Subject: Rackmount tape library, 3U

Hello,

We install backup systems in small data rooms. Our customers still change LTO tapes by hand, and they forget. We need a 3U rackmount tape library that stores cartridges, reads their barcode labels and loads them into drives on command. We expect to sell 3,000 a year.

It goes into a 19-inch rack: panel 482.6 mm wide and at most 133.35 mm high, screw holes 465.1 mm apart, opening 450 mm wide. It will stand on our existing side shelves, which are 12 mm wide. From front to rear handles we have 1,000 mm. Two people lift it, so keep it under 30 kg with two drives and no cartridges.

Cartridges are standard LTO: 105.4 mm across the label, 102 mm long, 21.5 mm high, 200 g, with handling notches in both sides. The drives are half-height, 146 x 41.3 x 205 mm, and take the cartridge at one end. We ship two, and customers may add a third drive and a second power supply. A drive must be exchangeable from behind, without tools, while the rest runs.

At least 28 cartridges must be available without anyone present, and a cartridge should get from store to drive within a minute. Some customers will later stack a second unit and want both served as one library. The stacking kit is a separate job, but please leave the way open.

At the front, the operator must be able to take cartridges out in bulk, or exchange at least four without exposing the rest. Otherwise the store stays locked against a 150 N pull. It must open after a power failure, and nothing inside may be driven while it is open.

The rooms are dry and clean. Air goes in at the front and out at the rear, at most 15 K warmer. Mains is 100 to 240 V through a C14 inlet.

We are aiming at a works cost of €1,100 without drives and cartridges.

Regards,
Purchasing, backup systems

The designer's answer:

## What 450 mm of width allows

Two cartridges stored end-on at the sides take 2 × 102 = 204 mm. A drive is 205 mm long, so it cannot stand beside an aisle as well. It has to face the aisle from the rear, and the robot must turn between the stores and the drives.

The turning gripper sweeps a radius of about 108 mm. Stored labels stand 111.3 mm from the centre line, which leaves about 3 mm. Cartridges and aisle use 426.6 mm of the 444 mm chassis; the rest holds magazine backs, latches and sheet.

Five rows at 25 mm fill the height. Four columns at 115 mm make 20 slots a side.

| Question | Chosen | Alternative | Why it loses |
|---|---|---|---|
| Drives | Behind the aisle | Beside it | 108 + 205 = 313 mm from the centre line; 225 mm is available |
| Columns | Four, 906 mm overall | Five | 906 + 115 = 1,021 mm, over the limit |
| Lift | Gears climbing toothed rails | Four lead screws | A screw ends with its unit; rail teeth can continue in the next |
| Magazine | One moulding with 20 slots | Folded steel | 16 shelves and 3 partitions to assemble on each side, against the cost aim |

## The row that waits for a second unit

The gripper carries a cartridge 20 mm above the unit's underside at its lowest. The lowest slot's floor is at about 5 mm, so a single unit serves four rows: 4 × 4 × 2 = 32 cartridges. The fifth row stores eight more, for a robot that can sink into a unit below. A hatch in the chassis floor, closed by a removable cover, keeps that way open. The rails carry the teeth: 34 pitches are 133.5 mm, within 0.2 mm of 3U.

## Lifting four corners with one motor

One motor costs less than four and keeps the platform level. It drives a row of four 38-tooth wheels with a 20-tooth gear at each end. Five meshes turn the two lift shafts in opposite directions, as the facing rails need. Each shaft carries a 16-tooth, module 1.25 gear at both ends.

One motor radian lifts 10 × 38/20 = 19 mm. The robot weighs an estimated 27 N, so before friction it needs 27 × 0.019 = 0.51 N m of the motor's 1 N m. The stroke is 88.5 mm; the top row needs 85.5 mm and the top drive's mouth 86.8 mm.

The train does not lock itself. Without power, and until it has a brake, the platform sinks to the bottom cover, and a hand-set bolt locks it for transport.

## Fetching a cartridge inside a minute

The carriage runs 347 mm on two 8 mm rods, drawn by a toothed belt. On the gripper, a lead screw pushes a crosshead with two spring-shut fingers. Their hooks go 2.5 mm into the 3 mm handling notches. Pulling both sides together keeps the pull on the cartridge's centre line.

A slot needs up to 119.5 mm of reach and the crosshead has 120.8 mm. One move takes four strokes, about 470 mm. At 270 rpm a 4 mm lead gives 18 mm/s, or 26 s. A 2 mm lead would take 52 s before any travel, lift or turning.

The longer lead costs force. I estimate 13 N at the cartridge, against 10 to 11 N needed.

## Locking the store, and opening it with the power off

Each magazine slides out forward. A spring holds a pawl in front of a peg on its outer wall, and a solenoid frees the pawl through a rod. The rod's front end lies behind a 4.5 mm hole in the panel, so a screwdriver does the same job without power. It pushes 4 mm against a spring of 0.26 N/mm × 13 mm = 3.4 N.

The right magazine has a second peg 240 mm further back. It stops there with one column of five slots clear of the panel.

A vane on each magazine sits in a photo sensor, which cuts the robot's 12 V on the backplane with no processor between. With a magazine out, no software can drive the robot.

If power fails while the crosshead is out at a slot, it blocks that magazine. Five 50 F capacitors in series on the backplane, ahead of the cut-off, then feed the robot and the sensors alone, through a diode. The robot board draws the crosshead in, 119.5/18 = 6.6 s of running, while the lift motor holds its level. Robot and sensors are rated at 21.9 W together, which makes 145 J. From 12 down to 10 V the capacitors give 10/2 × (12² − 10²) = 220 J; the surplus is for slower running and ageing. The robot starts only once they are charged.

## Heat, and drives that come out while running

Each drive has its own sled with a 40 mm fan, a card-edge plug, a handle and two captive thumbscrews. There are three drive bays and sockets for two supplies. A foam block closes the gap beside the drive, so that the fan draws through the drive. At an estimated 110 W and a 15 K rise, the flow needed is 110/(1.2 × 1.005 × 15) = 6.1 l/s. One sled fan gives 8.5 l/s in free air.

## Materials and processes at 3,000 a year

| Pieces | Material | Process and what it asks |
|---|---|---|
| Chassis, walls, cages, shelves, platform, gripper | Galvanised steel, 1 mm | Turret punch and press brake: no blanking dies to pay for; holes clear of bends |
| Magazine guides, ears | Galvanised steel, 1.5 mm | Same; the guides carry the magazines |
| Top and bottom covers, blanks | Galvanised steel, 1 mm | Laser, with press brake for the covers |
| Port hoods, fan guards | Galvanised steel, 1 mm | Compound die; hoods folded on a multi-slide |
| Detent combs | Stainless 301, 0.6 mm | Compound die and multi-slide; bend radius 4 thicknesses |
| Bezel, caps, magazines and fronts | PC-ABS V0 | Injection moulding: draft, even walls, cored bosses |
| Rails, shaft gears, picker, fingers | PA6-GF30 | Injection moulding |
| Corner and link gears, pinions, carriage | Acetal | Injection moulding; runs dry |
| Motor gear | Free-cutting steel | Turned and hobbed; takes the full motor torque on a D bore |
| Pawls | Sintered steel, hardened and tempered to a yield of at least 660 MPa | Pressed: one outline through the thickness, with a recess for the screw head |
| Lift shafts | Stainless 303, 5 mm | Sawn; flats milled in one set-up |

Drives, supply, capacitors, motors, solenoids, fans, display, belt, ground rods, lead screw, sensors and fasteners are bought. The circuit boards are FR4.

## Building it around an open top

1. Rivet the guides and cross wall into the chassis; screw in the front wall.
2. Fit pawls, latches, sensors, rails, cover catches, cable spooler and backplane.
3. Fit the rear cages with their shelves, then ears, caps and panel.
4. Hook in the bottom cover and screw on the rear lid.
5. Build the robot on the bench, lower it into the rails and fit the top cover.
6. Slide in controller, supply, sleds and blanks from behind, and magazines from the front.

## Check against the brief

| Target | Verdict |
|---|---|
| Panel 482.6 × 133.35 mm | Met: 482.6 × 132.5 mm, screw holes 465.1 mm apart |
| 450 mm opening | Met: 447.6 mm over the rivet heads |
| 12 mm side shelves | Open: 12 − (450 − 444)/2 = 9 mm carries the chassis on each side, but the front may sag, as listed below |
| 1,000 mm depth | Met: 906 mm, keys to handles |
| 30 kg | Met: 26 kg; 34 kg with 40 cartridges |
| 28 cartridges served | Met: 32 |
| Barcode labels read | To be tested: a reader on the gripper looks under the crosshead |
| One minute per move | To be tested: 26 s of strokes, plus travel, lift and turn |
| Third drive, second supply | Met: bays and sockets provided |
| Drive exchange without tools, while running | To be tested; thumbscrews and blind plugs provided |
| Cartridges out in bulk, or four alone | Met: 20 in a magazine, or five at the 240 mm stop |
| Locked against 150 N | To be tested: about 34 MPa nominal in the pawl, 11 MPa in the peg |
| Opens without power | To be tested: 3.4 N of spring, plus friction, frees the latch. Drawing in a crosshead that is out at a slot takes 145 J, and the capacitors give 220 J |
| Nothing driven while open | Missed: the sensors cut the robot's 12 V, and the platform then sinks under its own weight, with up to 27 N on a hand below. The lift motor needs a spring-closed brake that grips when the 12 V goes and can be freed by hand, or the robot could not be lowered into its rails; its room and price have to be worked out |
| Air in at the front, out at the rear | Not shown: air enters above the hand pockets, but the sled fans can also draw it in through the controller's rear vents. That share has to be worked out, and the vents closed or given a fan |
| Exhaust 15 K warmer at most | To be tested |
| 100 to 240 V, C14 | Met: the bought supply is rated for 100 to 240 V and has the inlet |
| Way open for stacking | Hatch and rails provided; to be tested with the kit |
| €1,100 | Not costed; served by punched sheet, moulded magazines and one lift motor |

These weak spots stay open:

- The force at the cartridge has little margin, and is only estimated. Measure it before release; below 11 N, the reach motor needs more torque.
- The gripper may turn only while the carriage is 200 to 480 mm behind the rack face. Elsewhere its corners would meet the rails or the motor cover, so the controller must enforce this.
- A full magazine pulled hard against its 240 mm stop loads the pawl and the plastic peg heavily. At 0.5 m/s I estimate 330 MPa at the hook. If the hook gives, the magazine can fall, so the pawl is hardened to a yield of at least 2 × 330 = 660 MPa; unhardened it has 380 MPa. Hardening also makes it more brittle, so the hook, the peg and the pawl's pivot in the 1 mm wall need a test at the same speed. No release before that test, as feet are at risk.
- On the 12 mm shelves the front may sag about 1 mm with full magazines. 3U leaves 133.35 − 132.5 = 0.85 mm, so the panel could touch the unit below. The magazine guides must be made stiffer. This needs measuring.

Not yet in the model that follows:

- Lift brake: no release without it, as hands are at risk.
- Pawl hardening: the model says only sintered steel.
- Stiffer magazine guides.
- Controller's rear vents: closed, or given a fan.

design.py (build123d, millimetres) builds the pieces and their assembly, and ends with product, the parts list, where each made piece names the folder of its shop programs. Its other words: bodies: what moves as one, the first standing still; joins: how the copies of a body hold; joints: a tree, each at 0 in the pose drawn; stops: copies that meet at the end of a range; loops: pins that close a linkage; couples: gears, screws, belts and cables; springs: their two ends; cables: drawn only; order: each copy with the way it comes from, and how far; show: about six seconds of the product at work; comes_out: pulls right out; along: threaded on before the wire is fixed; bends: pressed aside as the other moves; yearly: how many are made in a year; spec: the ratings, loads, sizes and flows of such a product; turn: leaves its place by turning; tools: tool points with their payload. Part 1 of 4:

FILE: design.py
"""3U rack tape library: two magazines of 20 slots, a robot in the aisle between them, two drives behind.
In a rack it stands on the two shelves of the rack kit, which is not part of it; the ears only keep it from sliding.
The robot serves the four upper rows, 32 slots. The lowest row is in reach only with another module below."""
from math import acos, atan2, cos, degrees, pi, radians, sin, sqrt, tan

from build123d import *

X, Y, Z = Vector(1, 0, 0), Vector(0, 1, 0), Vector(0, 0, 1)
CUT = Mode.SUBTRACT

# Body. The sheet pieces share one datum: the centre line, the rack's face and the underside.
PANEL_W, HEIGHT, RACK_HOLES = 482.6, 132.5, 465.1  # rack 19, 3U
SIDE, DEPTH, SKIRT = 222, 857, 22.5
T, EAR_T, GUIDE_T, RIB_R = 1, 1.5, 1.5, 1
MID, INNER, REAR = HEIGHT / 2, SIDE - T, DEPTH - T
WALL_Y, CROSS_Y, HATCH_X = 13, 600, 103  # the aisle's end walls and its hatch
LID_Y = CROSS_Y - 1.5  # the robot lifts out in front of the lid
GUIDE_L, RIVET_PITCH, RIVET_ROW = 504, 150, 34
CATCH_X, CATCH_FACE, TONGUE_X, TONGUE_W, TONGUE_Z = 76, -0.1, 66, 10, 11.5  # what holds the covers
NOTCH_X, NOTCH_W, NOTCH_Z = 112, 7, 120  # where cables pass the cross wall

# Front
FRONT, WALL, DRAFT, SEAM = 16, 2.2, 1, 0.2
BEZEL_X, EAR_X, RELEASE_D = 95.5, 221, 4.5
POCKET_X, POCKET_Z, POCKET_DEPTH, POCKET_SIDE, POCKET_RISE = (103, 211), (13, 52), 26, 22, 16
SCREEN, SCREEN_SIZE, SCREEN_SINK = (-14.5, 83.5), (93, 51), 4
ARROWS, ARROW_R, ARROW_SIZE = (63.5, 92), 12, 4.8
MENU_KEYS, MENU_SIZE = [(ARROWS[0] + s * 11, 62) for s in (-1, 1)], (12, 6.5)
LAMP_Z, STRIP_X, STRIP_H = 37, (-55, 32.5), 7.5
POWER_KEY, USB_AT = (-61, LAMP_Z), (50.5, LAMP_Z)
EJECT_KEYS, EJECT_D = [(s * 77.5, 20.5) for s in (-1, 1)], 7
KEYS = [*[(ARROWS[0] + ARROW_R * cos(k * pi / 2), ARROWS[1] + ARROW_R * sin(k * pi / 2)) for k in range(4)],
        *MENU_KEYS, POWER_KEY, *EJECT_KEYS]
LAMPS = [(-50 + 8 * k, LAMP_Z) for k in range(5)]
PCB, PANEL_Y, SWITCH_H = 1.6, -6, 5
PANEL_HOLES = [(-76, 40), (-76, 110), (-30, 47), (38, 47), (78, 47), (45, 114), (78, 114)]

# Magazines
TAPE_W, TAPE_L, TAPE_H = 105.4, 102, 21.5  # LTO cartridge, ECMA-319: across the label, as inserted, high
TAPE_CORNER, TAPE_NOTCH = (7, 12), (6, 11)  # its cut corner in front on the left; the handling notches, from the label
ROW, COLUMN, FIRST_COLUMN, SHELF, SLOT_DRAFT = 25, 115, 165, 3, 0.5
MOUTH_X, SLOT_X, BACK_X, SLOT_RIBS = 124, 213.5, 216, (1.8, 4)
ROWS = [ROW * k for k in range(-2, 3)]
COLUMNS = [FIRST_COLUMN + COLUMN * k for k in range(4)]
SLOT_W, SLOT_END = COLUMN - SHELF, TAPE_W / 2 + 0.3 + SLOT_RIBS[0]
MAGAZINE_H, MAGAZINE_END = HEIGHT - 2 * (T + GUIDE_T) - 0.5, COLUMNS[-1] + SLOT_END + SHELF
FINGER_T, FINGER_W, FINGER_Y, DETENT = 0.6, 7, 3, 26
RUNNER_X, GATE = INNER - GUIDE_T - 0.3, (INNER - 0.6, COLUMNS[2], 22)
FRONT_BOSSES = [(x, dz) for x in (135, 205) for dz in (0, 45)]

# Magazine latch
PEG_Y, PEG_DROP, MAIL_SLOT = 305, 24, 240  # a second peg stops the right magazine with its first column out
LATCH_PEG, MAIL_PEG = (PEG_Y, 8), (PEG_Y + MAIL_SLOT, 18)  # place and length
PAWL_X, PAWL_ARM, PAWL_DROP, PAWL_TAIL = (INNER - 3.1, INNER - 0.2), 32, 16.5, 21.5
PAWL_Y = PEG_Y - 0.6 + PAWL_ARM
PAWL_NOSE, PAWL_CREST, PAWL_THROAT_R, PAWL_BORE, PAWL_RECESS = 12, 8, 1.5, 4.35, 6.4
LATCH_X, LATCH_STROKE, FORK_Y, SPRING_Y, SOLENOID_Y = 210, 4, 582, 591, 608
ROD_D, ROD_X, CLIP_Y = 2, 219.8, (70, 360)
SENSOR_Y, SENSOR_Z, VANE_END = 572, 20, 576.5  # cuts the robot's power while a magazine is out

# Rear bays
BAY, BAY_X, PLATE_X = 43.4, 89, 109
BAYS = [T + BAY * k for k in range(3)]
PLATE_Z = (0.3, BAY - 0.1)
CENTRE = sum(PLATE_Z) / 2
UNIT_X, UNIT_W, UNIT_Y, SHELF_Y = 161, 76, 626, 740  # supply and controller
FAN_X, FAN_L, FAN_HOLES = 52.5, 28, 32  # fan 40
HANDLE_X, HANDLE_SPAN, HANDLE_OUT, HANDLE_D, HANDLE_R, HANDLE_TAP = 13, 28, 28, 8, 10, 10
HOOD_X, HOOD_OUT, HOOD_H = (-10, -42, -53), 24, 37
SLED_LAMPS = [(-73 - 5.3 * k, CENTRE + 7.5) for k in range(6)]
DRIVE_X, DRIVE_Y, DRIVE_SIZE, DRIVE_MOUTH = -11, 606, (146, 205, 41.3), 18  # 5.25 inch half height
TRAY_H, CARD_X, CARD_Z, CARD_TIP, BACKPLANE_Y = 20, 75, 8, 616, 608
SLED_WAYS, UNIT_WAYS, WAY = 7, 14, 2.54  # card edges
STAY_Y, BAFFLE_Y, LEAD_SLOT_X, MODULE_L = 826, (720, 730), FAN_X + 22.2, 24
JACKS_X, SERVICE_X, SPOOLER_X = (-183, -163), -141, -151

# Robot
RAIL_M, CORNER_TEETH, SHAFT_TEETH, LINK_TEETH, SUN_TEETH, PINION_TEETH = 1.25, 16, 20, 38, 62, 18
SHAFT_D, SHAFT_Z, LINK_Z, FLAT, SHAFT_FLAT = 5, 12.6, 21.5, 0.5, 1
GEAR_W, TIGHT, MOTOR_D, MOTOR_BORE, MOTOR_HOLES = 6, 0.08, 6, 6.04, 22
ACCESS_D, RING_SEAT = 6, (10.6, 0.8)  # the moulded gears drive by flats; push-on rings keep them from walking off
LINKS_X = [LINK_TEETH * k for k in (1.5, 0.5, -0.5, -1.5)]
SHAFT_X = LINKS_X[0] + sqrt(((LINK_TEETH + SHAFT_TEETH) / 2) ** 2 - (LINK_Z - SHAFT_Z) ** 2)
CORNER_R = RAIL_M * CORNER_TEETH / 2
DECK_X, DECK_Y, DECK_TOP = 100, (30, 589), 43
SHAFT_Y, LINK_Y, FLATS = (WALL_Y + 3, CROSS_Y - 3), DECK_Y[0] - 6.8, (13.2, 7)
RAIL_SCREWS = [(88, dz) for dz in (-45, 45)]
GUIDE_D, GUIDE_X, GUIDE_Z, BELT_X, BELT_Z, PULLEY_R, PULLEYS_Y = 8, 60, 9.5, 73.4, 4.6, 20 / pi, (58, 558)
BELT_R, BELT_W, BELT_PITCH = (PULLEY_R - 0.25, PULLEY_R + 0.4), 6, 2  # GT2: the belt's back, round a pulley
LOCK_R, LOCK_STROKE, COVER_Y, BRACKET_Y = 10, 5, 82, DECK_Y[1] - 7
TRAVEL, PARK_Y, CARRIAGE_L, SWING = (COLUMNS[0] - 1, COLUMNS[-1] + 1), 330, 70, 90  # it faces either magazine against a stop
CARRIAGE_Z, BEARING_L, BELT_GRIP, PIVOT_L = 3, 12, BELT_X - PULLEY_R, 10
LANE_X, TUNNEL_Y, TUNNEL_Z, RISER_X = -18, (11, 32), 6, -11  # the flat cable's way to the gripper
FLOOR_Z, TAPE_Z, FENCE_Z, GRIPPER_Y, NOSE_Y, LABEL_Y = 16, 20, 25, (-72, 82), 98, -8
SCREW_X, SCREW_Z, SLIDE_Z, LEAD, NUT_L, STOP_R = 64.5, 30.5, 22.3, 4, 16, 20
PICKER_Z, PICKER_L, NUT_D, ROD_SEAT, LUG_HOLE = (37, 39.5), 30, 7.5, 4.2, 5.6
JAW_X, JAW_Y, JAW_Z, JAW_HUB, JAW_TAIL, JAW_STROKE = 49.5, LABEL_Y - 12, 31.5, 11, 11, 2.5  # the fingers' pivots
COIL_X, COIL_PIN, COIL_SPRING = 36, 1.6, 7  # their solenoids
TURN_Y, READER, TAPE_SENSOR = -(SUN_TEETH + PINION_TEETH) / 2, (21, -47), (0, LABEL_Y - 11)
NUT_Y = GRIPPER_Y[0] + T + 0.6
LIFT, REACH = HEIGHT - T - DECK_TOP, GRIPPER_Y[1] - T - 0.6 - PICKER_L - NUT_Y


def at(x, y, z, out=Z):
    """A place whose z points out of the work, as a screw's head does."""
    return Location(Plane((x, y, z), z_dir=out))


def moved(frames, places):
    return [frame * place for frame in frames for place in places]


def about(middle, size):
    return middle - size / 2, middle + size / 2


HERE = [Location()]
FLIP = Pos(0, 0, HEIGHT) * Rot(0, 180, 0)  # the left side is the right side turned over
SIDES = [Location(), FLIP]
MAGAZINES = moved(SIDES, [Pos(0, 0, MID)])
COMBS = [Pos(BACK_X, y + SLOT_END - SLOT_W, 0) for y in COLUMNS]
RAILS = moved([Pos(0, WALL_Y, MID), Pos(0, CROSS_Y, MID) * Rot(180, 0, 0)], [Location(), Rot(0, 180, 0)])
SLEDS = [Pos(0, 0, z) for z in BAYS[1:]]
BLANKS = [Pos(0, 0, z) for z in BAYS[::2]]
UNIT = Pos(0, 0, BAYS[1])
GRIPPER = Pos(0, PARK_Y, 0)
PANEL = Location(Plane.XZ.offset(-PANEL_Y))
BACKPLANE = Location(Plane((0, BACKPLANE_Y, 0), X, Y))
HOOD_SLOPE = Vector(-HOOD_OUT, HOOD_X[1] - HOOD_X[2], 0).normalized()
PORT = Location(Plane(Vector(sum(HOOD_X[1:]) / 2, DEPTH + (T + HOOD_OUT) / 2, CENTRE) + HOOD_SLOPE * T / 2, Z, HOOD_SLOPE))
TRAVEL_MOTOR = Pos(BELT_X, PULLEYS_Y[0], T + 16) * Rot(0, 0, 20)
LIFT_MOTOR = at(LINKS_X[2], DECK_Y[0] + T, LINK_Z, -Y)
TURN_MOTOR = Location(Plane((0, TURN_Y, FLOOR_Z + T), X, -Z))
REACH_MOTOR = Location(Plane((SCREW_X - PINION_TEETH, GRIPPER_Y[0] + T, SCREW_Z), Z, -Y))
JAWS = [Pos(s * JAW_X, JAW_Y, JAW_Z) * Rot(0, 90 - s * 90, 0) for s in (1, -1)]
COILS = [Location(Plane((s * COIL_X, JAW_Y - JAW_TAIL, JAW_Z), Z, -s * X)) for s in (1, -1)]

# Fasteners: each list places both the holes and what goes into them.
GUIDE_RIVETS = [at(SIDE, GUIDE_L / 2 + RIVET_PITCH * k, MID - RIVET_ROW, X) for k in (-1.5, -0.5, 0.5, 1.5)]
GUIDES = moved(SIDES, [Location(), Pos(0, GUIDE_L, HEIGHT) * Rot(180, 0, 0)])
CROSS_RIVETS = moved(SIDES, [at(SIDE, CROSS_Y + 9, MID + s * RIVET_ROW, X) for s in (-1, 1)])
CAGE_RIVETS = moved(SIDES, [at(SIDE, REAR - 9, MID + s * RIVET_ROW, X) for s in (-1, 1)])
SHELVES = moved([Pos(0, SHELF_Y, z) for z in BAYS[1:]], [Location(), Rot(0, 0, 180)])
SHELF_OUTER, SHELF_INNER = ([at(x, y, -7.5, out) for y in (-45, 45)] for x, out in ((SIDE, X), (BAY_X, -X)))
CLIP_RIVETS = moved(SIDES, [at(SIDE, y, MID + 6.5, X) for y in CLIP_Y])
EAR_SCREWS = [at(SIDE + EAR_T, y, MID + dz, X) for y, dz in ((13, -15), (13, 15), (36, -15), (36, 15))]
CAP_SCREWS = [at(RACK_HOLES / 2, 0, MID + s * 40, Y) for s in (-1, 1)]
WALL_X = 107.5
WALL_SCREWS = [at(s * WALL_X, 6, z, out) for z, out in ((0, -Z), (HEIGHT - T, Z)) for s in (-1, 1)]
FLOOR_SCREWS = [at(s * x, y, 0, -Z) for x, y in ((96, CROSS_Y + 8), (150, CROSS_Y + 8), (98, 660), (98, 825)) for s in (-1, 1)]
LID_SCREWS = [at(s * x, y, HEIGHT) for x, y in ((96, CROSS_Y + 8), (150, CROSS_Y + 8), (106, 660), (106, 825), (214, 746)) for s in (-1, 1)]
RAIL_HOLES = [at(x, 2, dz, Y) for x, dz in RAIL_SCREWS]
PAWL_POST = at(SIDE, PAWL_Y, MID - PAWL_DROP, -X)
SENSOR_POSTS = [at(SIDE, SENSOR_Y + 17.5, MID + SENSOR_Z + s * 9.5, -X) for s in (-1, 1)]
SOLENOID_SCREWS = [at(SIDE, SOLENOID_Y + y, MID, X) for y in (8, 22)]
BEZEL_SCREWS = [at(s * 35, WALL_Y, MID + t * 58, Y) for s in (-1, 1) for t in (-1, 1)]
CATCH_SCREWS = [at(0, WALL_Y, s * 16, Y) for s in (-1, 1)]
CATCHES = [Pos(s * CATCH_X, 0, MID) for s in (-1, 1)]
FRONT_HOLES = [at(x, WALL_Y, s * dz, -Y) for x, dz in FRONT_BOSSES for s in ((-1, 1) if dz else (1,))]
COMB_SCREWS = [at(FINGER_T, 0, z + ROW / 2, X) for z in ROWS[:-1]]
BACKPLANE_POSTS = [at(x, CROSS_Y, z, Y) for x, levels in ((79, (31, 75, 112)), (105, (14, 76, 112)), (175, (14, 76, 112))) for z in levels]
CONTROL_SOCKET = Location(Plane((-UNIT_X, BACKPLANE_Y, BAYS[1] + CARD_Z + PCB / 2), X, Y))
SOCKET_POSTS = [CONTROL_SOCKET * Pos(s * 26, 7, CROSS_Y - BACKPLANE_Y) for s in (-1, 1)]
SPOOLER_SCREWS = [at(SPOOLER_X, CROSS_Y - 2, MID + s * 42, -Y) for s in (-1, 1)]
SLED_LOCKS = [at(s * 99, DEPTH, CENTRE + s * 10.5, Y) for s in (-1, 1)]
UNIT_LOCKS = [at(x, DEPTH, CENTRE - 11, Y) for x in (111, 210)]
CONTROL_LOCKS = [at(-210, DEPTH, MID + s * 22, Y) for s in (-1, 1)]
LOCKS = [*moved(SLEDS, SLED_LOCKS), *moved([UNIT], UNIT_LOCKS), *CONTROL_LOCKS]
PLATE_RIVETS = [at(-67, DEPTH, CENTRE + s * 11, Y) for s in (-1, 1)]
PLATE_SCREWS = [at(81.5, DEPTH, CENTRE + dz, Y) for dz in (-10, 17)]
HOOD_RIVETS = [at(x, DEPTH + T, CENTRE + dz, Y) for x, dz in ((-4, 13), (-59, 0))]
FAN_SCREWS = [at(FAN_X + s * FAN_HOLES / 2, DEPTH + FAN_L + T, CENTRE + s * FAN_HOLES / 2, Y) for s in (-1, 1)]
PORT_SCREWS = [PORT * Pos(s * 9.5, 0, 0) for s in (-1, 1)]
HANDLES = [*moved(SLEDS, [Pos(HANDLE_X, DEPTH, CENTRE)]), UNIT * Pos(-UNIT_X, DEPTH, 34)]
HANDLE_SCREWS = [at(s * HANDLE_SPAN / 2, -T, 0, -Y) for s in (-1, 1)]
STAY_SCREWS = moved([Pos(HANDLE_X, REAR, CENTRE)], HANDLE_SCREWS)
STAY_FEET = [at(HANDLE_X + s * HANDLE_SPAN / 2, STAY_Y - 7, 0, -Z) for s in (-1, 1)]
DRIVE_SCREWS = [at(DRIVE_X + s * 139.7 / 2, DRIVE_Y + 47.4 + y, 0, -Z) for s in (-1, 1) for y in (0, 79.2)]
CARD_POSTS = [at(CARD_X, y, 0) for y in (640, 735, 830)]
LAMP_POSTS = [at(x, DEPTH, CENTRE + 0.5, -Y) for x in (-77, -95)]
CONTROL_POSTS = [at(-UNIT_X + s * 28, y, 0) for s in (-1, 1) for y in (640, 730, 822)]
CONTROL_RIVETS = [at(-UNIT_X + s * 29.5, DEPTH, 34, Y) for s in (-1, 1)]
LINK_POSTS = [at(x, DECK_Y[0] + T, LINK_Z, -Y) for x in LINKS_X if x != LINKS_X[2]]
ROBOT_POSTS = [at(x, y, T) for x in (-73, -47) for y in (40, 74)]
MOTOR_POSTS = [TRAVEL_MOTOR * Pos(s * 22, 0, -16) for s in (-1, 1)]
PULLEY_POST, TENSION_SCREW = at(BELT_X, PULLEYS_Y[1], 2 * T), at(BELT_X, DECK_Y[1], BELT_Z + BELT_W / 2, Y)
IDLER_CLAMP = at(BELT_X, PULLEYS_Y[1] + 14, T)
SET_SCREW = at(BELT_X + SHAFT_D / 2 - FLAT + 5, PULLEYS_Y[0], 14, X)
LIFT_SCREWS = [LIFT_MOTOR * Pos(s * MOTOR_HOLES / 2, 0, T) for s in (-1, 1)]
GUIDE_SCREWS = [at(s * GUIDE_X, y, GUIDE_Z, out) for y, out in zip(DECK_Y, (-Y, Y)) for s in (-1, 1)]
BUSHES = [at(s * SHAFT_X, y, SHAFT_Z, out) for y, out in zip(DECK_Y, (-Y, Y)) for s in (1, -1)]
COVER_SCREWS = [at(x, DECK_Y[0] + 8, 40) for x in (-86, 38)]
LOCK = at(LINKS_X[1], DECK_Y[0], LINK_Z + LOCK_R, -Y)
LOCK_TAIL = at(LINKS_X[1], COVER_Y + T / 2, LINK_Z + LOCK_R, Y)
CLAMPS = [Pos(LANE_X, 104, 2 * T), Pos(-89, 530, 2 * T), GRIPPER * Pos(-14, -24, FLOOR_Z + T)]
PIVOT_POST, STOP_POST = at(0, 0, FLOOR_Z + T, -Z), at(0, STOP_R, FLOOR_Z + T, -Z)
MICRO_SCREWS = moved([TURN_MOTOR, REACH_MOTOR], [Pos(s * 4.5, 0, T) for s in (-1, 1)])
SLIDE_SCREWS = [at(SCREW_X, y, SLIDE_Z, out) for y, out in zip(GRIPPER_Y, (-Y, Y))]
SCREW_BUSHES = [at(SCREW_X, y, SCREW_Z, out) for y, out in zip(GRIPPER_Y, (-Y, Y))]
READER_SCREWS = [at(READER[0] + s * 7, READER[1], FLOOR_Z, -Z) for s in (-1, 1)]
TAPE_SENSOR_SCREWS = [at(TAPE_SENSOR[0] + s * 4, TAPE_SENSOR[1], PICKER_Z[1]) for s in (-1, 1)]
COIL_HOLES = [at(PICKER_Z[0] - JAW_Z, y, z, X) for y, z in ((-3, 6), (3, 14))]
COIL_SCREWS = moved(moved(COILS, COIL_HOLES), [Pos(0, 0, PICKER_Z[1] - PICKER_Z[0])])
JAW_SCREWS = [at(s * JAW_X, JAW_Y, JAW_Z - JAW_HUB / 2, -Z) for s in (1, -1)]


# ---- Features, added to the part that is being built

def across(axis, level):
    """The sketch plane at a level along an axis: (y, z) across X, (x, z) across Y, (x, y) across Z."""
    return Plane.YZ.offset(level) if axis == X else Plane.XZ.offset(-level) if axis == Y else Plane.XY.offset(level)


def block(x, y, z, mode=Mode.ADD):
    with Locations((sum(x) / 2, sum(y) / 2, sum(z) / 2)):
        Box(*(abs(b - a) for a, b in (x, y, z)), mode=mode)


def prism(axis, corners, span, mode=Mode.ADD, taper=0):
    """A polygon, extruded from span[0] to span[1]; it narrows on the way by the taper."""
    way = axis * (span[1] - span[0])
    with BuildPart() as bar:
        with BuildSketch(across(axis, span[0])):
            Polygon(*corners, align=None)
        extrude(amount=way.length, dir=way)
        if taper:
            draft(bar.faces().filter_by(Axis((0, 0, 0), axis), reverse=True), Plane(axis * span[0], z_dir=way), taper)
    add(bar.part, mode=mode)


def drafted(axis, u, v, span, mode=Mode.ADD, taper=DRAFT):
    prism(axis, [(u[0], v[0]), (u[1], v[0]), (u[1], v[1]), (u[0], v[1])], span, mode, taper)


def fold(axis, line, span, t=T, r=1):
    """A bent strip, by the corners of its middle line; r is the inside radius in thicknesses."""
    points = [Vector(p) for p in line]
    with BuildSketch(across(axis, span[0])) as section:
        with BuildLine():
            end = points[0]
            for a, b, c in zip(points, points[1:], points[2:]):
                into, out = (b - a).normalized(), (c - b).normalized()
                setback = (r + 0.5) * t * tan(radians(into.get_angle(out)) / 2)
                straight = Line(end, b - into * setback)
                end = TangentArc(straight @ 1, b + out * setback, tangent=into) @ 1
            Line(end, points[-1])
        trace(line_width=t)
    extrude(section.sketch, span[1] - span[0], dir=axis)


def rounds(places, d, span, mode=Mode.ADD, taper=0):
    """A cylinder along z of each place; it narrows from span[0] to span[1] by the taper."""
    length = abs(span[1] - span[0])
    with Locations(*moved(places, [Pos(0, 0, sum(span) / 2) * Rot(0 if span[1] > span[0] else 180, 0, 0)])):
        if taper:
            Cone(d / 2, d / 2 - length * tan(radians(taper)), length, mode=mode)
        else:
            Cylinder(d / 2, length, mode=mode)

def holes(places, d, depth=3):
    rounds(places, d, (-depth, depth), CUT)


def countersinks(places, hole=3.3, d=4.7):
    holes(places, hole, 2.1)
    with Locations(*places):
        Cone(hole / 2, d / 2, (d - hole) / 2, align=(Align.CENTER, Align.CENTER, Align.MAX), mode=CUT)


def collars(places, under=T):
    """Extruded holes, tapped M3, in the sheet that begins so far under each place."""
    rounds(places, 3 + T, (-under - T, -under - 2 * T))
    rounds(places, 3, (-under, -under - 2 * T), CUT)


def bosses(places, screw, span, floor=0.5):
    """Drafted bosses for thread-forming screws, from a wall at span[0], cored down to it."""
    rounds(places, 2 * screw + 0.035 * abs(span[1] - span[0]), span, taper=DRAFT)
    rounds(places, round(0.83 * screw, 1), (span[1], span[0] + (floor if span[1] > span[0] else -floor)), CUT, 0.5)

def lances(planes, w, l):
    """Tabs turned up at each plane's origin on the sheet's face, out of an opening toward its y."""
    with Locations(*planes):
        with Locations((0, l / 2, -T / 2)):
            Box(w, l, T, mode=CUT)
        with Locations((0, 0, -T)):
            Box(w, T, l + T / 2, align=(Align.CENTER, Align.CENTER, Align.MIN))


def rib(x, y, level, h, t=T, plane=Plane.XY):
    """An embossed rib on the sheet's upper face, by its flat top."""
    for drop, mode in ((0, Mode.ADD), (t, CUT)):
        with BuildSketch(plane.offset(level - drop)) as foot:
            with Locations((sum(x) / 2, sum(y) / 2)):
                RectangleRounded(x[1] - x[0] + 2 * h, y[1] - y[0] + 2 * h, RIB_R + h)
        extrude(foot.sketch, h, taper=45, mode=mode)


def shell(x, wall=WALL):
    """A strip of the front: a drafted tray of the panel's height, open behind."""
    with BuildPart() as tray:
        drafted(Y, x, (0, HEIGHT), (0, -FRONT))
        fillet(tray.faces().sort_by(Axis.Y)[0].edges(), 0.8)
        drafted(Y, (x[0] + wall, x[1] - wall), (wall, HEIGHT - wall), (0, WALL - FRONT), CUT)
    add(tray.part)


def release_hole():
    rounds([at(EAR_X, -FRONT, MID, Y)], RELEASE_D, (0, WALL), CUT)
    drafted(Y, about(EAR_X, 7), about(MID, RELEASE_D + 0.6), (0, WALL - FRONT), CUT)


def toothed(teeth, span, m=1):
    """An involute wheel about z, with a tooth on +x and 0.15 m of backlash to its like."""
    pitch = m * teeth / 2
    base, root, tip = pitch * cos(radians(20)), pitch - 1.25 * m, pitch + m
    involute = lambda r: tan(acos(base / r)) - acos(base / r)
    half = lambda r: (pi / 2 - 0.075) / teeth + involute(pitch) - involute(max(r, base))
    start = max(base, root)
    flank = (start, (2 * start + tip) / 3, tip)
    polar = lambda r, a: (r * cos(a), r * sin(a))
    with BuildSketch(Plane.XY.offset(span[0])) as wheel:
        with BuildLine():
            for a in (2 * pi * k / teeth for k in range(teeth)):
                for s in (-1, 1):
                    ThreePointArc(*[polar(r, a + s * half(r)) for r in flank])
                    if root < base:
                        Line(polar(root, a + s * half(base)), polar(base, a + s * half(base)))
                Line(polar(tip, a - half(tip)), polar(tip, a + half(tip)))
                Line(polar(root, a + half(root)), polar(root, a + 2 * pi / teeth - half(root)))
        make_face()
    extrude(wheel.sketch, span[1] - span[0], dir=Z)


def d_shape(d, span, mode=CUT, flat=FLAT):
    """A round with a flat on +x."""
    with BuildSketch(Plane.XY.offset(span[0])) as section:
        Circle(d / 2)
        with Locations((d - flat, 0)):
            Rectangle(d, d, mode=CUT)
    extrude(section.sketch, span[1] - span[0], dir=Z, mode=mode)


def key_outlines(gap=0):
    """The nine keys as seen from the front."""
    with BuildSketch() as keys:
        with Locations(ARROWS), PolarLocations(ARROW_R, 4):
            RegularPolygon(ARROW_SIZE + 2 * gap, 3)
        with Locations(*MENU_KEYS):
            Rectangle(MENU_SIZE[0] + 2 * gap, MENU_SIZE[1] + 2 * gap)
        with Locations(POWER_KEY):
            Rectangle(STRIP_H + 2 * gap, STRIP_H + 2 * gap)
        fillet(keys.vertices(), 0.6 + gap)
        with Locations(*EJECT_KEYS):
            Circle(EJECT_D / 2 + gap)
    return keys.sketch


def bay_plate(x, notch):
    """A rear plate, one bay high. The side plates' screws stand on a tab, which the drive plates leave free."""
    block(x, (REAR, DEPTH), PLATE_Z)
    gap = 0.3 if notch else 0
    block((104 - gap, PLATE_X + 1), (REAR, DEPTH), (PLATE_Z[0], CENTRE - 3 + gap), CUT if notch else Mode.ADD)


def cover_hooks(frame):
    """Two windowed tabs in front and two tongues behind, drawn for the bottom cover."""
    with BuildPart() as hooks:
        for s in (-1, 1):
            fold(X, [(6, T / 2), (T / 2, T / 2), (T / 2, 13)], about(s * CATCH_X, 14))
            block(about(s * CATCH_X, 8), (0, T), (6, 10), CUT)
            fold(X, [(LID_Y - 6, T / 2), (LID_Y - T, T / 2), (LID_Y - T, TONGUE_Z), (CROSS_Y + 3.5, TONGUE_Z)], about(s * TONGUE_X, TONGUE_W))
    for s in (-1, 1):
        block(about(s * CATCH_X, 17), (0, 3), (0, HEIGHT), CUT)
        block(about(s * TONGUE_X, TONGUE_W + 3), (LID_Y - 3.5, LID_Y), (0, HEIGHT), CUT)
    add(frame * hooks.part)


def skirted(y):
    x, z = SIDE + 0.1 + T / 2, HEIGHT - T / 2
    fold(Y, [(-x, HEIGHT - SKIRT), (-x, z), (x, z), (x, HEIGHT - SKIRT)], y)


def circuit_board(corners, mounts, d=3.2, pegs=()):
    with BuildPart() as board:
        prism(Z, corners, (0, PCB))
        holes([Pos(*p) for p in mounts], d)
        for x, y, size in pegs:
            holes([Pos(x, y, 0)], size)
    return board.part


def on_board(places, board=Location()):
    return [(p.position.X, p.position.Y) for p in moved([board.inverse()], places)]


# ---- Housing

def make_chassis():
    x, top = SIDE - T / 2, HEIGHT - 1.5 * T
    with BuildPart() as chassis:
        fold(Y, [(-x, top - 1.5), (-x, T / 2), (x, T / 2), (x, top - 1.5)], (0, DEPTH))
        for s in (-1, 1):
            fold(Y, [(s * x, top - 6), (s * x, top), (s * (SIDE - 14), top)], about(746, 40))
            for y in (290, 540):
                block(about(s * x, 2), about(y, 6), about(11, 8), CUT)
            block(about(s * x, 2), (0, 8), about(MID, 6), CUT)  # lets a screwdriver at the release rod
        block((-HATCH_X, HATCH_X), (0, LID_Y), (0, T), CUT)  # the hatch to a module below
        holes(moved(GUIDES, GUIDE_RIVETS) + CROSS_RIVETS + CAGE_RIVETS + CLIP_RIVETS + moved(SHELVES, SHELF_OUTER), 3.1)
        holes(moved(SIDES, [PAWL_POST, *SENSOR_POSTS]), 4.2)
        countersinks(WALL_SCREWS[:2] + FLOOR_SCREWS + moved(SIDES, SOLENOID_SCREWS))
        collars(moved(SIDES, EAR_SCREWS), EAR_T)
        collars(LID_SCREWS[8:])
    return chassis.part


def make_ear():  # behind its cap
    x, y = SIDE + EAR_T / 2, -EAR_T / 2
    with BuildPart() as ear:
        fold(Z, [(x, 44), (x, y), (PANEL_W / 2 - 2.3, y)], about(MID, 56), EAR_T)
        block((SIDE + 4.5, PANEL_W / 2 - 2.3), (-EAR_T, 0), about(MID, 120))
        block((SIDE, SIDE + 4), (-EAR_T, 8), about(MID, 6), CUT)  # behind the release hole
        holes([at(RACK_HOLES / 2, 0, MID, Y)], 6.4)  # rack 19
        countersinks(EAR_SCREWS)
        countersinks(CAP_SCREWS, 2.4, 3.9)
    return ear.part


def make_magazine_guide():
    """Thicker than the chassis: the four guides carry the magazines, the front wall and the front of the robot."""
    x, z = INNER - GUIDE_T / 2, T + GUIDE_T / 2
    with BuildPart() as guide:
        fold(Y, [(HATCH_X, z), (x, z), (x, MID - RIVET_ROW + 6)], (0, GUIDE_L), GUIDE_T)
        rib((MOUTH_X - 5.6, MOUTH_X - 1.6), (20, GUIDE_L - 20), T + GUIDE_T, 1.5, GUIDE_T)
        holes(GUIDE_RIVETS, 3.1)
        countersinks([at(WALL_X, y, T, -Z) for y in (6, GUIDE_L - 6)])
    return guide.part


def make_front_wall():
    """It reaches out over the guides as far as the passing cartridges allow, and keeps their ends from turning."""
    y, z = WALL_Y - T / 2, 1.5 * T + GUIDE_T
    with BuildPart() as wall:
        fold(X, [(1.5, z), (y, z), (y, HEIGHT - z), (1.5, HEIGHT - z)], about(0, 2 * WALL_X + 3))
        for s in (-1, 1):  # room for the magazines' pockets and the panel's cable
            block((s * DECK_X, s * SIDE), about(y, T), (10, HEIGHT - 10), CUT)
        for level in (z, HEIGHT - z):
            block(about(0, 2 * WALL_X + 7), (1.5, WALL_Y - 2.8), about(level, T))
        collars(WALL_SCREWS[:2], T + GUIDE_T)
        collars(WALL_SCREWS[2:], GUIDE_T)
        collars(moved(RAILS[:2], RAIL_HOLES), 2)
        holes(BEZEL_SCREWS, 3.2)
        holes(moved(CATCHES, CATCH_SCREWS), 2.4)
    return wall.part


def make_cross_wall():
    y, x, z = CROSS_Y + T / 2, INNER - T / 2, 1.5 * T
    with BuildPart() as wall:
        block(about(0, 2 * INNER - 4), about(y, T), (3, HEIGHT - 3))
        for flange in ((-180, -120), (-104, -88), (64, 104), (120, 180)):  # the drives lie between them
            fold(X, [(y + 13, z), (y, z), (y, HEIGHT - z), (y + 13, HEIGHT - z)], flange)
        for stay in (68.5, 117, 164):  # take the push of the plugs beside the backplane's posts
            rib(about(stay, 4), (19, HEIGHT - 20), -CROSS_Y, 4 if stay > HATCH_X else 3, plane=Plane.XZ)
        for s in (-1, 1):
            fold(Z, [(s * (x - 6), y), (s * x, y), (s * x, y + 15)], (8, HEIGHT - 8))
            block((s * 183, s * SIDE), (CROSS_Y, y + 15), about(MID, 24), CUT)
            for level in (TONGUE_Z, HEIGHT - TONGUE_Z):
                block(about(s * TONGUE_X, TONGUE_W + 0.6), about(y, T), about(level, 1.6), CUT)
            block(about(s * NOTCH_X, NOTCH_W), about(y, T), (NOTCH_Z, HEIGHT), CUT)
        for level in BAYS:  # before each drive's mouth and air inlet
            block(about(0, TAPE_W + 6), about(y, T), (level + 7, level + T + DRIVE_MOUTH + TAPE_H + 1.75), CUT)
        with BuildSketch(across(Y, CROSS_Y)):  # vents
            with Locations(*[(s * x, MID + t * 40) for s in (-1, 1) for t in (-1, 1) for x in (138, 200)]):
                with GridLocations(6, 6, 3, 5):
                    Circle(2.2)
        extrude(amount=-T, mode=CUT)
        holes(CROSS_RIVETS, 3.1)
        holes(BACKPLANE_POSTS + SOCKET_POSTS, 4.2)
        collars(FLOOR_SCREWS[:4] + LID_SCREWS[:4])
        collars(moved(RAILS[2:], RAIL_HOLES) + SPOOLER_SCREWS, 2)
    return wall.part


def cage(s, front):
    """A partition of the drive bay, with its ledges, folded round into the rear wall."""
    x, y, z = s * (BAY_X + T / 2), REAR - T / 2, 1.5 * T
    on_side = lambda places: [p for p in places if p.position.X * s > 0]
    with BuildPart() as part:
        fold(Z, [(x, front), (x, y), (s * (INNER - T / 2), y), (s * (INNER - T / 2), y - 15)], (3, HEIGHT - 3))
        fold(Y, [(s * 104, z), (x, z), (x, HEIGHT - z), (s * 112, HEIGHT - z)], (UNIT_Y, y - 17))
        for levels, rise, way, reach in ((BAYS[1:], -T / 2, -Y, 4.5), (BAYS, TRAY_H + 0.4 + T / 2, Y, 4)):  # under and over each tray, which covers their openings
            lances([Plane((s * BAY_X, ledge, level + rise), s * way, -s * X) for level in levels for ledge in (650, 734, 818)], 30, reach)
        holes(on_side(CAGE_RIVETS + moved(SHELVES, SHELF_INNER)), 3.1)
        collars(on_side(FLOOR_SCREWS[4:] + LID_SCREWS[4:8] + moved([Pos(0, 0, level) for level in BAYS], SLED_LOCKS + UNIT_LOCKS) + CONTROL_LOCKS))
    return part.part


def make_supply_cage():
    with BuildPart() as part:
        add(cage(1, BACKPLANE_Y + PCB + 3))  # the backplane's parts pass in front of it
        block(about(UNIT_X, UNIT_W + 1), (REAR - T, REAR), (BAYS[1] - 0.5, HEIGHT), CUT)
    return part.part


def make_controller_cage():
    with BuildPart() as part:
        add(cage(-1, DRIVE_Y + 1))
        block(about(-UNIT_X, UNIT_W + 8), (REAR - T, REAR), (10, HEIGHT - 10), CUT)
        for level in BAYS:  # room for the sleds' lamp boards and their plugs
            block((-105, -BAY_X), (REAR - 18, REAR), (level + CENTRE - 5, level + CENTRE + 12), CUT)
    return part.part


SHELF_LIPS = (176, UNIT_W + 0.6, 5.5)  # long, apart, high


def make_shelf():
    left, right, (long, gap, high) = BAY_X + 1.5 * T, INNER - T / 2, SHELF_LIPS
    with BuildPart() as shelf:
        fold(Y, [(left, -13), (left, -T / 2), (right, -T / 2), (right, -13)], (-95, 95))
        lances([Plane((UNIT_X + s * (gap + T) / 2, 0, 0), -s * Y, Z) for s in (-1, 1)], long, high + T / 2)
        holes(SHELF_OUTER + SHELF_INNER, 3.1)
    return shelf.part


def make_top_cover():
    with BuildPart() as cover:
        skirted((0.2, LID_Y - 0.5))
        cover_hooks(FLIP)
        for s in (-1, 1):
            block(about(s * 213, 6), about(55, 2), (HEIGHT - T, HEIGHT), CUT)
    return cover.part


def make_bottom_cover():
    x = HATCH_X - 0.3 - T / 2
    with BuildPart() as cover:
        fold(Y, [(-x, 9), (-x, T / 2), (x, T / 2), (x, 9)], (WALL_Y + 12, CROSS_Y - 12))  # the flanges keep it from sagging
        block(about(0, 2 * x - 3), (0.2, LID_Y - 0.5), (0, T))
        cover_hooks(Location())
    return cover.part


def make_lid():
    with BuildPart() as lid:
        skirted((LID_Y, DEPTH))
        countersinks(LID_SCREWS)
        holes([at(-200, 830, HEIGHT)], 6)  # takes the aligning pin of a module above
    return lid.part


def make_cover_catch():
    """Its arms lie in line with the cover's pull, so that a load does not bend them off. A screwdriver in the bezel's slot wedges an arm's sloping tip forward."""
    face, hook, tip = CATCH_FACE, MID - 9.6, MID - 2.8
    half = [(face - 1, 50.5), (face - 2, 52), (face - 2, tip), (face - 1.4, tip), (face, hook + 2.6), (face + 1.5, hook + 0.6), (face + 1.5, hook), (face, hook), (face, 53), (face + 2, 51)]
    with BuildPart() as catch:
        prism(X, half + [(y, -z) for y, z in reversed(half)], (-3, 3))
        rounds([at(0, 0, 0, Y)], 2.4, (face - 1, face - 2))  # root of the sprue
        bosses(CATCH_SCREWS, 2.2, (face + 2 - WALL_Y, -T))
    return catch.part


# ---- Front

def ear_cap():
    with BuildPart() as cap:
        shell((EAR_X + SEAM, PANEL_W / 2), 1.8)
        block((EAR_X, SIDE + 4), (-EAR_T - 0.1, 0), about(MID, 58), CUT)
        for dz in (-50, 0, 50):
            block(about(PANEL_W / 2, 5), (-2.5, 0), about(MID + dz, 14), CUT)
        holes([at(RACK_HOLES / 2, -FRONT, MID, Y)], 7)
        bosses(CAP_SCREWS, 2.2, (WALL - FRONT, -EAR_T))
        release_hole()
    return cap.part


def make_left_ear_cap():
    return ear_cap()


def make_right_ear_cap():
    with BuildPart() as cap:
        add(ear_cap())
        drafted(Y, (EAR_X + 1.4, PANEL_W / 2 - 1.2), (106, 128.5), (-FRONT, -FRONT - 0.5), taper=10)  # badge seat
    return cap.part


def pocket(grow=0):
    """The hand's room in a magazine front. It is open above, behind the lip that the fingers pull on."""
    (x0, x1), (z0, z1), back = POCKET_X, POCKET_Z, POCKET_DEPTH - FRONT
    top = z1 - (POCKET_DEPTH + grow - WALL) * tan(radians(3))
    with BuildPart() as room:
        prism(Z, [(x0 - grow, -FRONT), (x1 + 1.3 * grow, -FRONT), (x1 - POCKET_SIDE + grow / 2, back + grow), (x0 + 0.6 - grow, back + grow)], (0, z1))
        prism(X, [(-FRONT, z0 - 1.2 * grow), (back + grow, z0 + POCKET_RISE - grow / 2), (back + grow, top), (WALL - FRONT, z1), (-FRONT, z1)],
              (0, SIDE), Mode.INTERSECT)
    return room.part


def make_right_magazine_front():
    with BuildPart() as front:
        shell((BEZEL_X + SEAM, EAR_X - SEAM))
        add(pocket(WALL))
        add(pocket(), mode=CUT)
        bosses([at(x, 0, MID + dz, Y) for x, dz in FRONT_BOSSES], 2.9, (WALL - FRONT, WALL_Y))
        release_hole()
    return front.part


def make_left_magazine_front():
    return mirror(make_right_magazine_front(), Plane.YZ)


def make_bezel():
    (x, z), (w, h), inside = SCREEN, SCREEN_SIZE, WALL - FRONT
    with BuildPart() as bezel:
        shell((SEAM - BEZEL_X, BEZEL_X - SEAM))
        drafted(Y, about(x, w + 9), about(z, h + 9), (inside, SCREEN_SINK - FRONT), taper=45)
        drafted(Y, about(x, w + 2 * 3.5), about(z, h + 2 * 3.5), (-FRONT, 3.5 - FRONT), CUT, 45)
        block(about(x, w), (-FRONT, 0), about(z, h), CUT)
        extrude(across(Y, -FRONT) * key_outlines(0.3), -WALL, mode=CUT)
        block(about(sum(STRIP_X) / 2, STRIP_X[1] - STRIP_X[0] + 0.3), (-FRONT, inside), about(LAMP_Z, STRIP_H + 0.3), CUT)
        block(about(USB_AT[0], 13.6), (-FRONT, inside), about(USB_AT[1], 6.2), CUT)
        block((-89, -63), (-FRONT, 0.3 - FRONT), (3, 9), CUT)  # seat of the serial label
        for slot in (-CATCH_X, 0, CATCH_X):
            block(about(slot, 13), (-2.5, 0), (HEIGHT - 3, HEIGHT), CUT)
        for slot in (-CATCH_X, CATCH_X):  # a screwdriver frees the bottom cover here
            block(about(slot, 13), (-2.5, 0), (0, 3), CUT)
        bosses([at(x, 0, z, Y) for x, z in PANEL_HOLES], 2.2, (inside, PANEL_Y))
        bosses(BEZEL_SCREWS, 2.9, (inside - WALL_Y, -T))
    return bezel.part


def make_keypad():
    sheet = (WALL - FRONT, WALL - FRONT + 1.2)
    with BuildPart() as keypad:
        prism(Y, [(-83, 14), (83, 14), (83, 42), (72, 42), (72, 52), (83, 52), (83, 109), (72, 109), (72, 112), (55, 112), (55, 109),
                  (43, 109), (43, 52), (60, 52), (60, 28), (-56.5, 28), (-56.5, 44), (-69, 44), (-69, 28), (-83, 28)], sheet)
        extrude(across(Y, sheet[0]) * key_outlines(), WALL + 0.8)
        rounds([at(x, 0, z, Y) for x, z in KEYS], 3.6, (sheet[1], PANEL_Y - SWITCH_H - 0.2), taper=3)  # plungers
        rounds([at(x, 0, z, Y) for x, z in ((-65, 21), (0, 21), (65, 21), (65, 47), (49, 75), (78, 75))], 4, (sheet[1], PANEL_Y), taper=3)
    return keypad.part


def make_lamp_strip():
    inside = WALL - FRONT
    with BuildPart() as strip:
        block(STRIP_X, (-FRONT, inside), about(LAMP_Z, STRIP_H))
        block(STRIP_X, (inside, inside + 1.2), about(LAMP_Z, STRIP_H + 4))
        rounds([at(x, 0, z, Y) for x, z in LAMPS], 3.4, (inside + 1.2, PANEL_Y - 2), taper=2)  # light pipes
        rounds([at(x, 0, LAMP_Z, Y) for x in (-10, 28)], 3.4, (inside + 1.2, PANEL_Y), taper=2)
    return strip.part


PANEL_OUTLINE = [(-84, 13), (84, 13), (84, 119), (-84, 119)]


def make_panel_board():
    return circuit_board(PANEL_OUTLINE, PANEL_HOLES, 2.4, [(USB_AT[0] + dx, USB_AT[1] + dz, 2.3) for dx, dz in ((-6.6, -1.4), (0, 2.8), (6.6, -1.4))])


# ---- Magazines and their latches

def ease(x):
    """What the draft has added to a slot's wall at x."""
    return (SLOT_X - x) * tan(radians(SLOT_DRAFT))

def slot_room(key):
    """About a cartridge's centre line. Two ribs with ramps guide it; the one on the key's side lets only the cut corner go home."""
    walls = {1: SLOT_END, -1: SLOT_END - SLOT_W}
    with BuildPart() as room:
        drafted(X, about(sum(walls.values()) / 2, SLOT_W + 2 * ease(MOUTH_X)), about(0, ROW - SHELF + 2 * ease(MOUTH_X)), (MOUTH_X, SLOT_X), taper=SLOT_DRAFT)
        for (s, wall), high, z in zip(walls.items(), SLOT_RIBS, (0, 7)):
            crest = lambda x: (x, wall - s * (high - ease(x)))
            end = [crest(SLOT_X - TAPE_CORNER[1] + 0.4), (SLOT_X, wall - s * (high + TAPE_CORNER[0] - 0.3))] if s == key else [crest(SLOT_X)]
            with BuildPart(mode=CUT):
                prism(Z, [(MOUTH_X, wall + s), crest(MOUTH_X + 14), *end, (SLOT_X, wall + s)], about(z, 3))
                drafted(X, about(wall, 40), about(z, 2.8), (SLOT_X, MOUTH_X), Mode.INTERSECT, SLOT_DRAFT)
    return room.part

def magazine(key, pegs):
    half, end, lean = MAGAZINE_H / 2, MAGAZINE_END, 2 * (PEG_DROP - PAWL_DROP) / PAWL_ARM
    room = slot_room(key)
    with BuildPart() as body:
        prism(Z, [(MOUTH_X, WALL_Y), (BACK_X, WALL_Y), (BACK_X, end), (SLOT_X, end), (MOUTH_X, end - ease(MOUTH_X))], (-half, half))
        for s in (-1, 1):
            drafted(X, (WALL_Y + 2, end - 2), about(s * (half - 3), 2.4), (BACK_X, RUNNER_X))  # runner
            prism(Z, [(BACK_X, end - 2), (BACK_X + 4, end - 14), (BACK_X + 4, end - 2)], about(s * (half - 3), 3), CUT)
            for x, less in ((BACK_X, 0), (SLOT_X, 0), (MOUTH_X, ease(MOUTH_X))):  # a sloping nose finds the guide
                tip, under = end + 7 - 3 * less, s * (half - 3.8 + less)
                with BuildSketch(across(X, x)):
                    Polygon(*[(end - 2, under), (tip, under), (tip, s * (half - 2)), (tip - 4.5, s * half), (end - 2, s * half)][::s], align=None)
            loft(ruled=True)
        with Locations(*[(0, y, z) for y in COLUMNS for z in ROWS]):
            add(room, mode=CUT)
        drafted(X, (WALL_Y + SHELF - ease(MOUTH_X), COLUMNS[0] + SLOT_END - COLUMN + ease(MOUTH_X)), about(0, 5 * ROW - SHELF + 2 * ease(MOUTH_X)),
                (MOUTH_X, SLOT_X), CUT, SLOT_DRAFT)
        rounds([at(0, *GATE[1:], X)], 4.4, (BACK_X, GATE[0]), taper=DRAFT)  # root of the sprue
        for y, long in pegs:  # their faces are square to the line to the pawl's pivot
            prism(X, [(y + lean, -PEG_DROP - 2), (y + long, -PEG_DROP - 2), (y + long, 2 - PEG_DROP), (y - lean, 2 - PEG_DROP)], (BACK_X, GATE[0]), taper=DRAFT)
        block((SLOT_X, BACK_X), (end, VANE_END), about(SENSOR_Z, 2.5))  # vane for the sensor
        drafted(X, (end - 1, VANE_END), about(SENSOR_Z, 2.5), (SLOT_X, 204))
        with BuildSketch(across(X, SLOT_X)):  # windows for the detents
            with Locations(*[(comb.position.Y + 3.4, z) for comb in COMBS for z in ROWS]):
                Rectangle(7.8, FINGER_W + 1)
        extrude(amount=BACK_X - SLOT_X, mode=CUT)
        screws = moved(COMBS, COMB_SCREWS)
        rounds(screws, 5.4, (SLOT_X - BACK_X - FINGER_T, -9), taper=DRAFT)
        rounds(screws, 1.8, (0, -7.5), CUT)
        holes(FRONT_HOLES, 3.2, 4)
    return body.part


def make_right_magazine():
    return magazine(1, [LATCH_PEG, MAIL_PEG])


def make_left_magazine():
    """It is fitted turned over, so its keys stand on the other wall."""
    return magazine(-1, [LATCH_PEG])


def make_detent_comb():
    """Each finger's tip lies below the slot's rib, so that a cartridge meets only the ramp. Its crest presses 0.2 into the cartridge's notch."""
    spine, apex = FINGER_T / 2, SLOT_X - BACK_X - DETENT
    with BuildPart() as comb:
        block((0, FINGER_T), (-10, -1.6), about(0, 4 * ROW + FINGER_W))
        for z in ROWS:
            fold(Z, [(spine, -3), (spine, FINGER_Y), (apex + 4.5, FINGER_Y), (apex, FINGER_Y + 4.3), (apex - 5, FINGER_Y - 0.2)],
                 about(z, FINGER_W), FINGER_T, 4)
        for screw in COMB_SCREWS:
            block((0, FINGER_T), (-3, 3.6), about(screw.position.Z, 8))
        holes(COMB_SCREWS, 2.4)
    return comb.part


def make_pawl():
    """About its pivot, between magazine and wall. The hook lies toward -y, and stops a full magazine at the mail slot; the tail's head stands in the release rod's loop."""
    hook, low, pivot = -PAWL_ARM, PAWL_DROP - PEG_DROP - 2, [at(0, 0, 0, X)]
    lean = (PEG_DROP - PAWL_DROP) / PAWL_ARM
    nose, throat = hook - PAWL_NOSE, (hook - 4 * lean, low + 6)
    with BuildPart() as pawl:
        prism(X, [(0, 3), (hook, PAWL_CREST), (nose, 1.5), (nose, low + 6.5), (nose + 6.5, low), (hook + 2 * lean, low), throat, (0, -4)], PAWL_X)
        fillet(pawl.edges().filter_by(Axis.X).sort_by_distance((PAWL_SEAT, *throat))[0], PAWL_THROAT_R)
        prism(X, [(2.6, 0), (1.2, PAWL_DROP), (1.2, PAWL_TAIL), (-1.2, PAWL_TAIL), (-1.2, PAWL_DROP), (-2.6, 0)], PAWL_X)
        rounds([at(0, 0, PAWL_TAIL, X)], ROD_LOOP[0] - ROD_D - 0.2, PAWL_X)
        rounds(pivot, 9.6, PAWL_X)
        rounds(pivot, PAWL_BORE, PAWL_X, CUT)
        rounds(pivot, PAWL_RECESS, (PAWL_X[0], PAWL_SEAT), CUT)
    return pawl.part


PAWL_SEAT, ROD_LOOP, ROD_R = SIDE - 2.9, (6, 10.5), 2.5
ROD_LINE = [(ROD_X, 1, 0), *[(ROD_X, PAWL_Y + s * ROD_LOOP[0] / 2, z * ROD_LOOP[1]) for s, z in ((-1, 0), (-1, 1), (1, 1), (1, 0))],
            (ROD_X, FORK_Y, 0), (LATCH_X - 7, FORK_Y, 0)]


def bent_rod(line, r, d):
    with BuildPart() as rod:
        with BuildLine() as path:
            FilletPolyline(*line, radius=r)
        with BuildSketch(Plane(Vector(line[0]), z_dir=Y)):
            Circle(d / 2)
        sweep(path=path.line)
    return rod.part


def make_release_rod():
    return bent_rod(ROD_LINE, ROD_R, ROD_D)


SPRING_D, SPRING_WIRE, SPRING_FREE = 10, 0.6, 26


def coil_spring(d, wire, length):
    with BuildPart() as spring:
        rounds(HERE, d, (0, length))
        holes(HERE, d - 2 * wire, length)
    return spring.part


def make_latch_spring():
    return coil_spring(SPRING_D, SPRING_WIRE, SOLENOID_Y - SPRING_Y)


# ---- Rear bays

def make_sled_tray():
    x, y = BAY_X - 0.3 - T / 2, REAR - T / 2
    with BuildPart() as tray:
        fold(Y, [(-x, TRAY_H), (-x, T / 2), (x, T / 2), (x, TRAY_H)], (UNIT_Y, REAR - 13))
        block(about(0, 2 * x - 3), (UNIT_Y, REAR - 2), (0, T))
        for tab, top in ((PLATE_RIVETS, 16), (PLATE_SCREWS, 21)):
            fold(X, [(y - 6, T / 2), (y, T / 2), (y, CENTRE + top)], about(tab[0].position.X, 9.4))
        prism(X, [(UNIT_Y, TRAY_H - 3), (UNIT_Y + 10, TRAY_H), (UNIT_Y, TRAY_H)], (-BAY_X, BAY_X), CUT)  # leads in under the guides
        holes(PLATE_RIVETS, 3.1)
        collars(PLATE_SCREWS)
        countersinks(DRIVE_SCREWS + STAY_FEET)
        holes(CARD_POSTS, 4.2)
    return tray.part


def make_handle_stay():
    """Takes the handle's pull straight into the tray's floor, which stays shut, so that the fan draws through the drive."""
    y, z = REAR - T / 2, 1.5 * T
    with BuildPart() as stay:
        fold(X, [(STAY_Y - 12, z), (STAY_Y, z), (y, CENTRE - 6.5), (y, CENTRE + 6)], about(HANDLE_X, 40))
        holes(STAY_SCREWS, 4.5)
        collars(STAY_FEET)
    return stay.part


def make_sled_plate():
    with BuildPart() as plate:
        bay_plate(about(0, 2 * PLATE_X - 0.4), True)
        holes([at(FAN_X, DEPTH, CENTRE, Y)], 37)  # fan 40
        holes([at(FAN_X + s * FAN_HOLES / 2, DEPTH, CENTRE - s * FAN_HOLES / 2, Y) for s in (-1, 1)], 3.4)
        collars(FAN_SCREWS, FAN_L + T)
        holes([at(x, DEPTH, z, Y) for x, z in SLED_LAMPS], 2.2)
        holes(PLATE_RIVETS + HOOD_RIVETS, 3.1)
        holes(PLATE_SCREWS, 3.4)
        holes(SLED_LOCKS, 5.6)
        holes(LAMP_POSTS, 4.2)
        holes(STAY_SCREWS, 4.5)
        block((HOOD_X[1], HOOD_X[0] - 6), (REAR, DEPTH), about(CENTRE, 20), CUT)  # for the optical module
        block(about(LEAD_SLOT_X, 4.4), (REAR, DEPTH), about(CENTRE + 3, 7.4), CUT)  # for the fan's plug
        with BuildSketch(across(Y, REAR)):
            with Locations((-65.5, CENTRE + 17), (-89.5, CENTRE + 17)):
                SlotOverall(8, 1.5)
        extrude(amount=-T, mode=CUT)
    return plate.part


def make_port_hood():
    (left, right, heel), foot, roof = HOOD_X, DEPTH + T / 2, DEPTH + T / 2 + HOOD_OUT
    walls = about(CENTRE, HOOD_H - 4)
    with BuildPart() as hood:
        fold(Z, [(left + 10, foot), (left, foot), (left, roof), (right, roof), (heel, foot), (heel - 12, foot)], walls)
        block((left - T, left + 10), (DEPTH, DEPTH + 2 * T), (0, CENTRE + 8), CUT)
        for s in (-1, 1):
            z = CENTRE + s * (HOOD_H - T) / 2
            prism(Y, [(heel - 3, walls[s > 0]), (heel - 12, walls[s > 0]), (heel - 12, CENTRE + s * 3.5), (heel - 8, CENTRE + s * 7.5)], (DEPTH, DEPTH + T), CUT)
            fold(X, [(roof, CENTRE), (roof, z), (roof - 6, z)], (right + 2, left - 2.5))
            prism(Z, [(left + 0.5, roof - 3), (right - 1.5, roof - 3), (heel, foot + 1), (left + 0.5, foot + 1)], about(z, T))
        holes(HOOD_RIVETS, 3.1)
        holes(PORT_SCREWS, 2.2)
        with Locations(PORT):
            Box(13.4, 9.8, 4, mode=CUT)
    return hood.part


def make_fan_guard():
    with BuildPart() as guard:
        with BuildSketch(mode=Mode.PRIVATE) as openings:
            Circle(18.5)
            Circle(13, mode=CUT)
            Circle(11)
            Circle(5.5, mode=CUT)
            for turn in (0, 90):
                Rectangle(40, 2, rotation=turn, mode=CUT)
        with BuildSketch():
            RectangleRounded(40, 40, 3)
            add(openings.sketch, mode=CUT)
            with GridLocations(FAN_HOLES, FAN_HOLES, 2, 2):
                Circle(1.7, mode=CUT)
        extrude(amount=T)
    return guard.part


HANDLE_LINE = [(-HANDLE_SPAN / 2, 0), (-HANDLE_SPAN / 2, HANDLE_OUT), (HANDLE_SPAN / 2, HANDLE_OUT), (HANDLE_SPAN / 2, 0)]
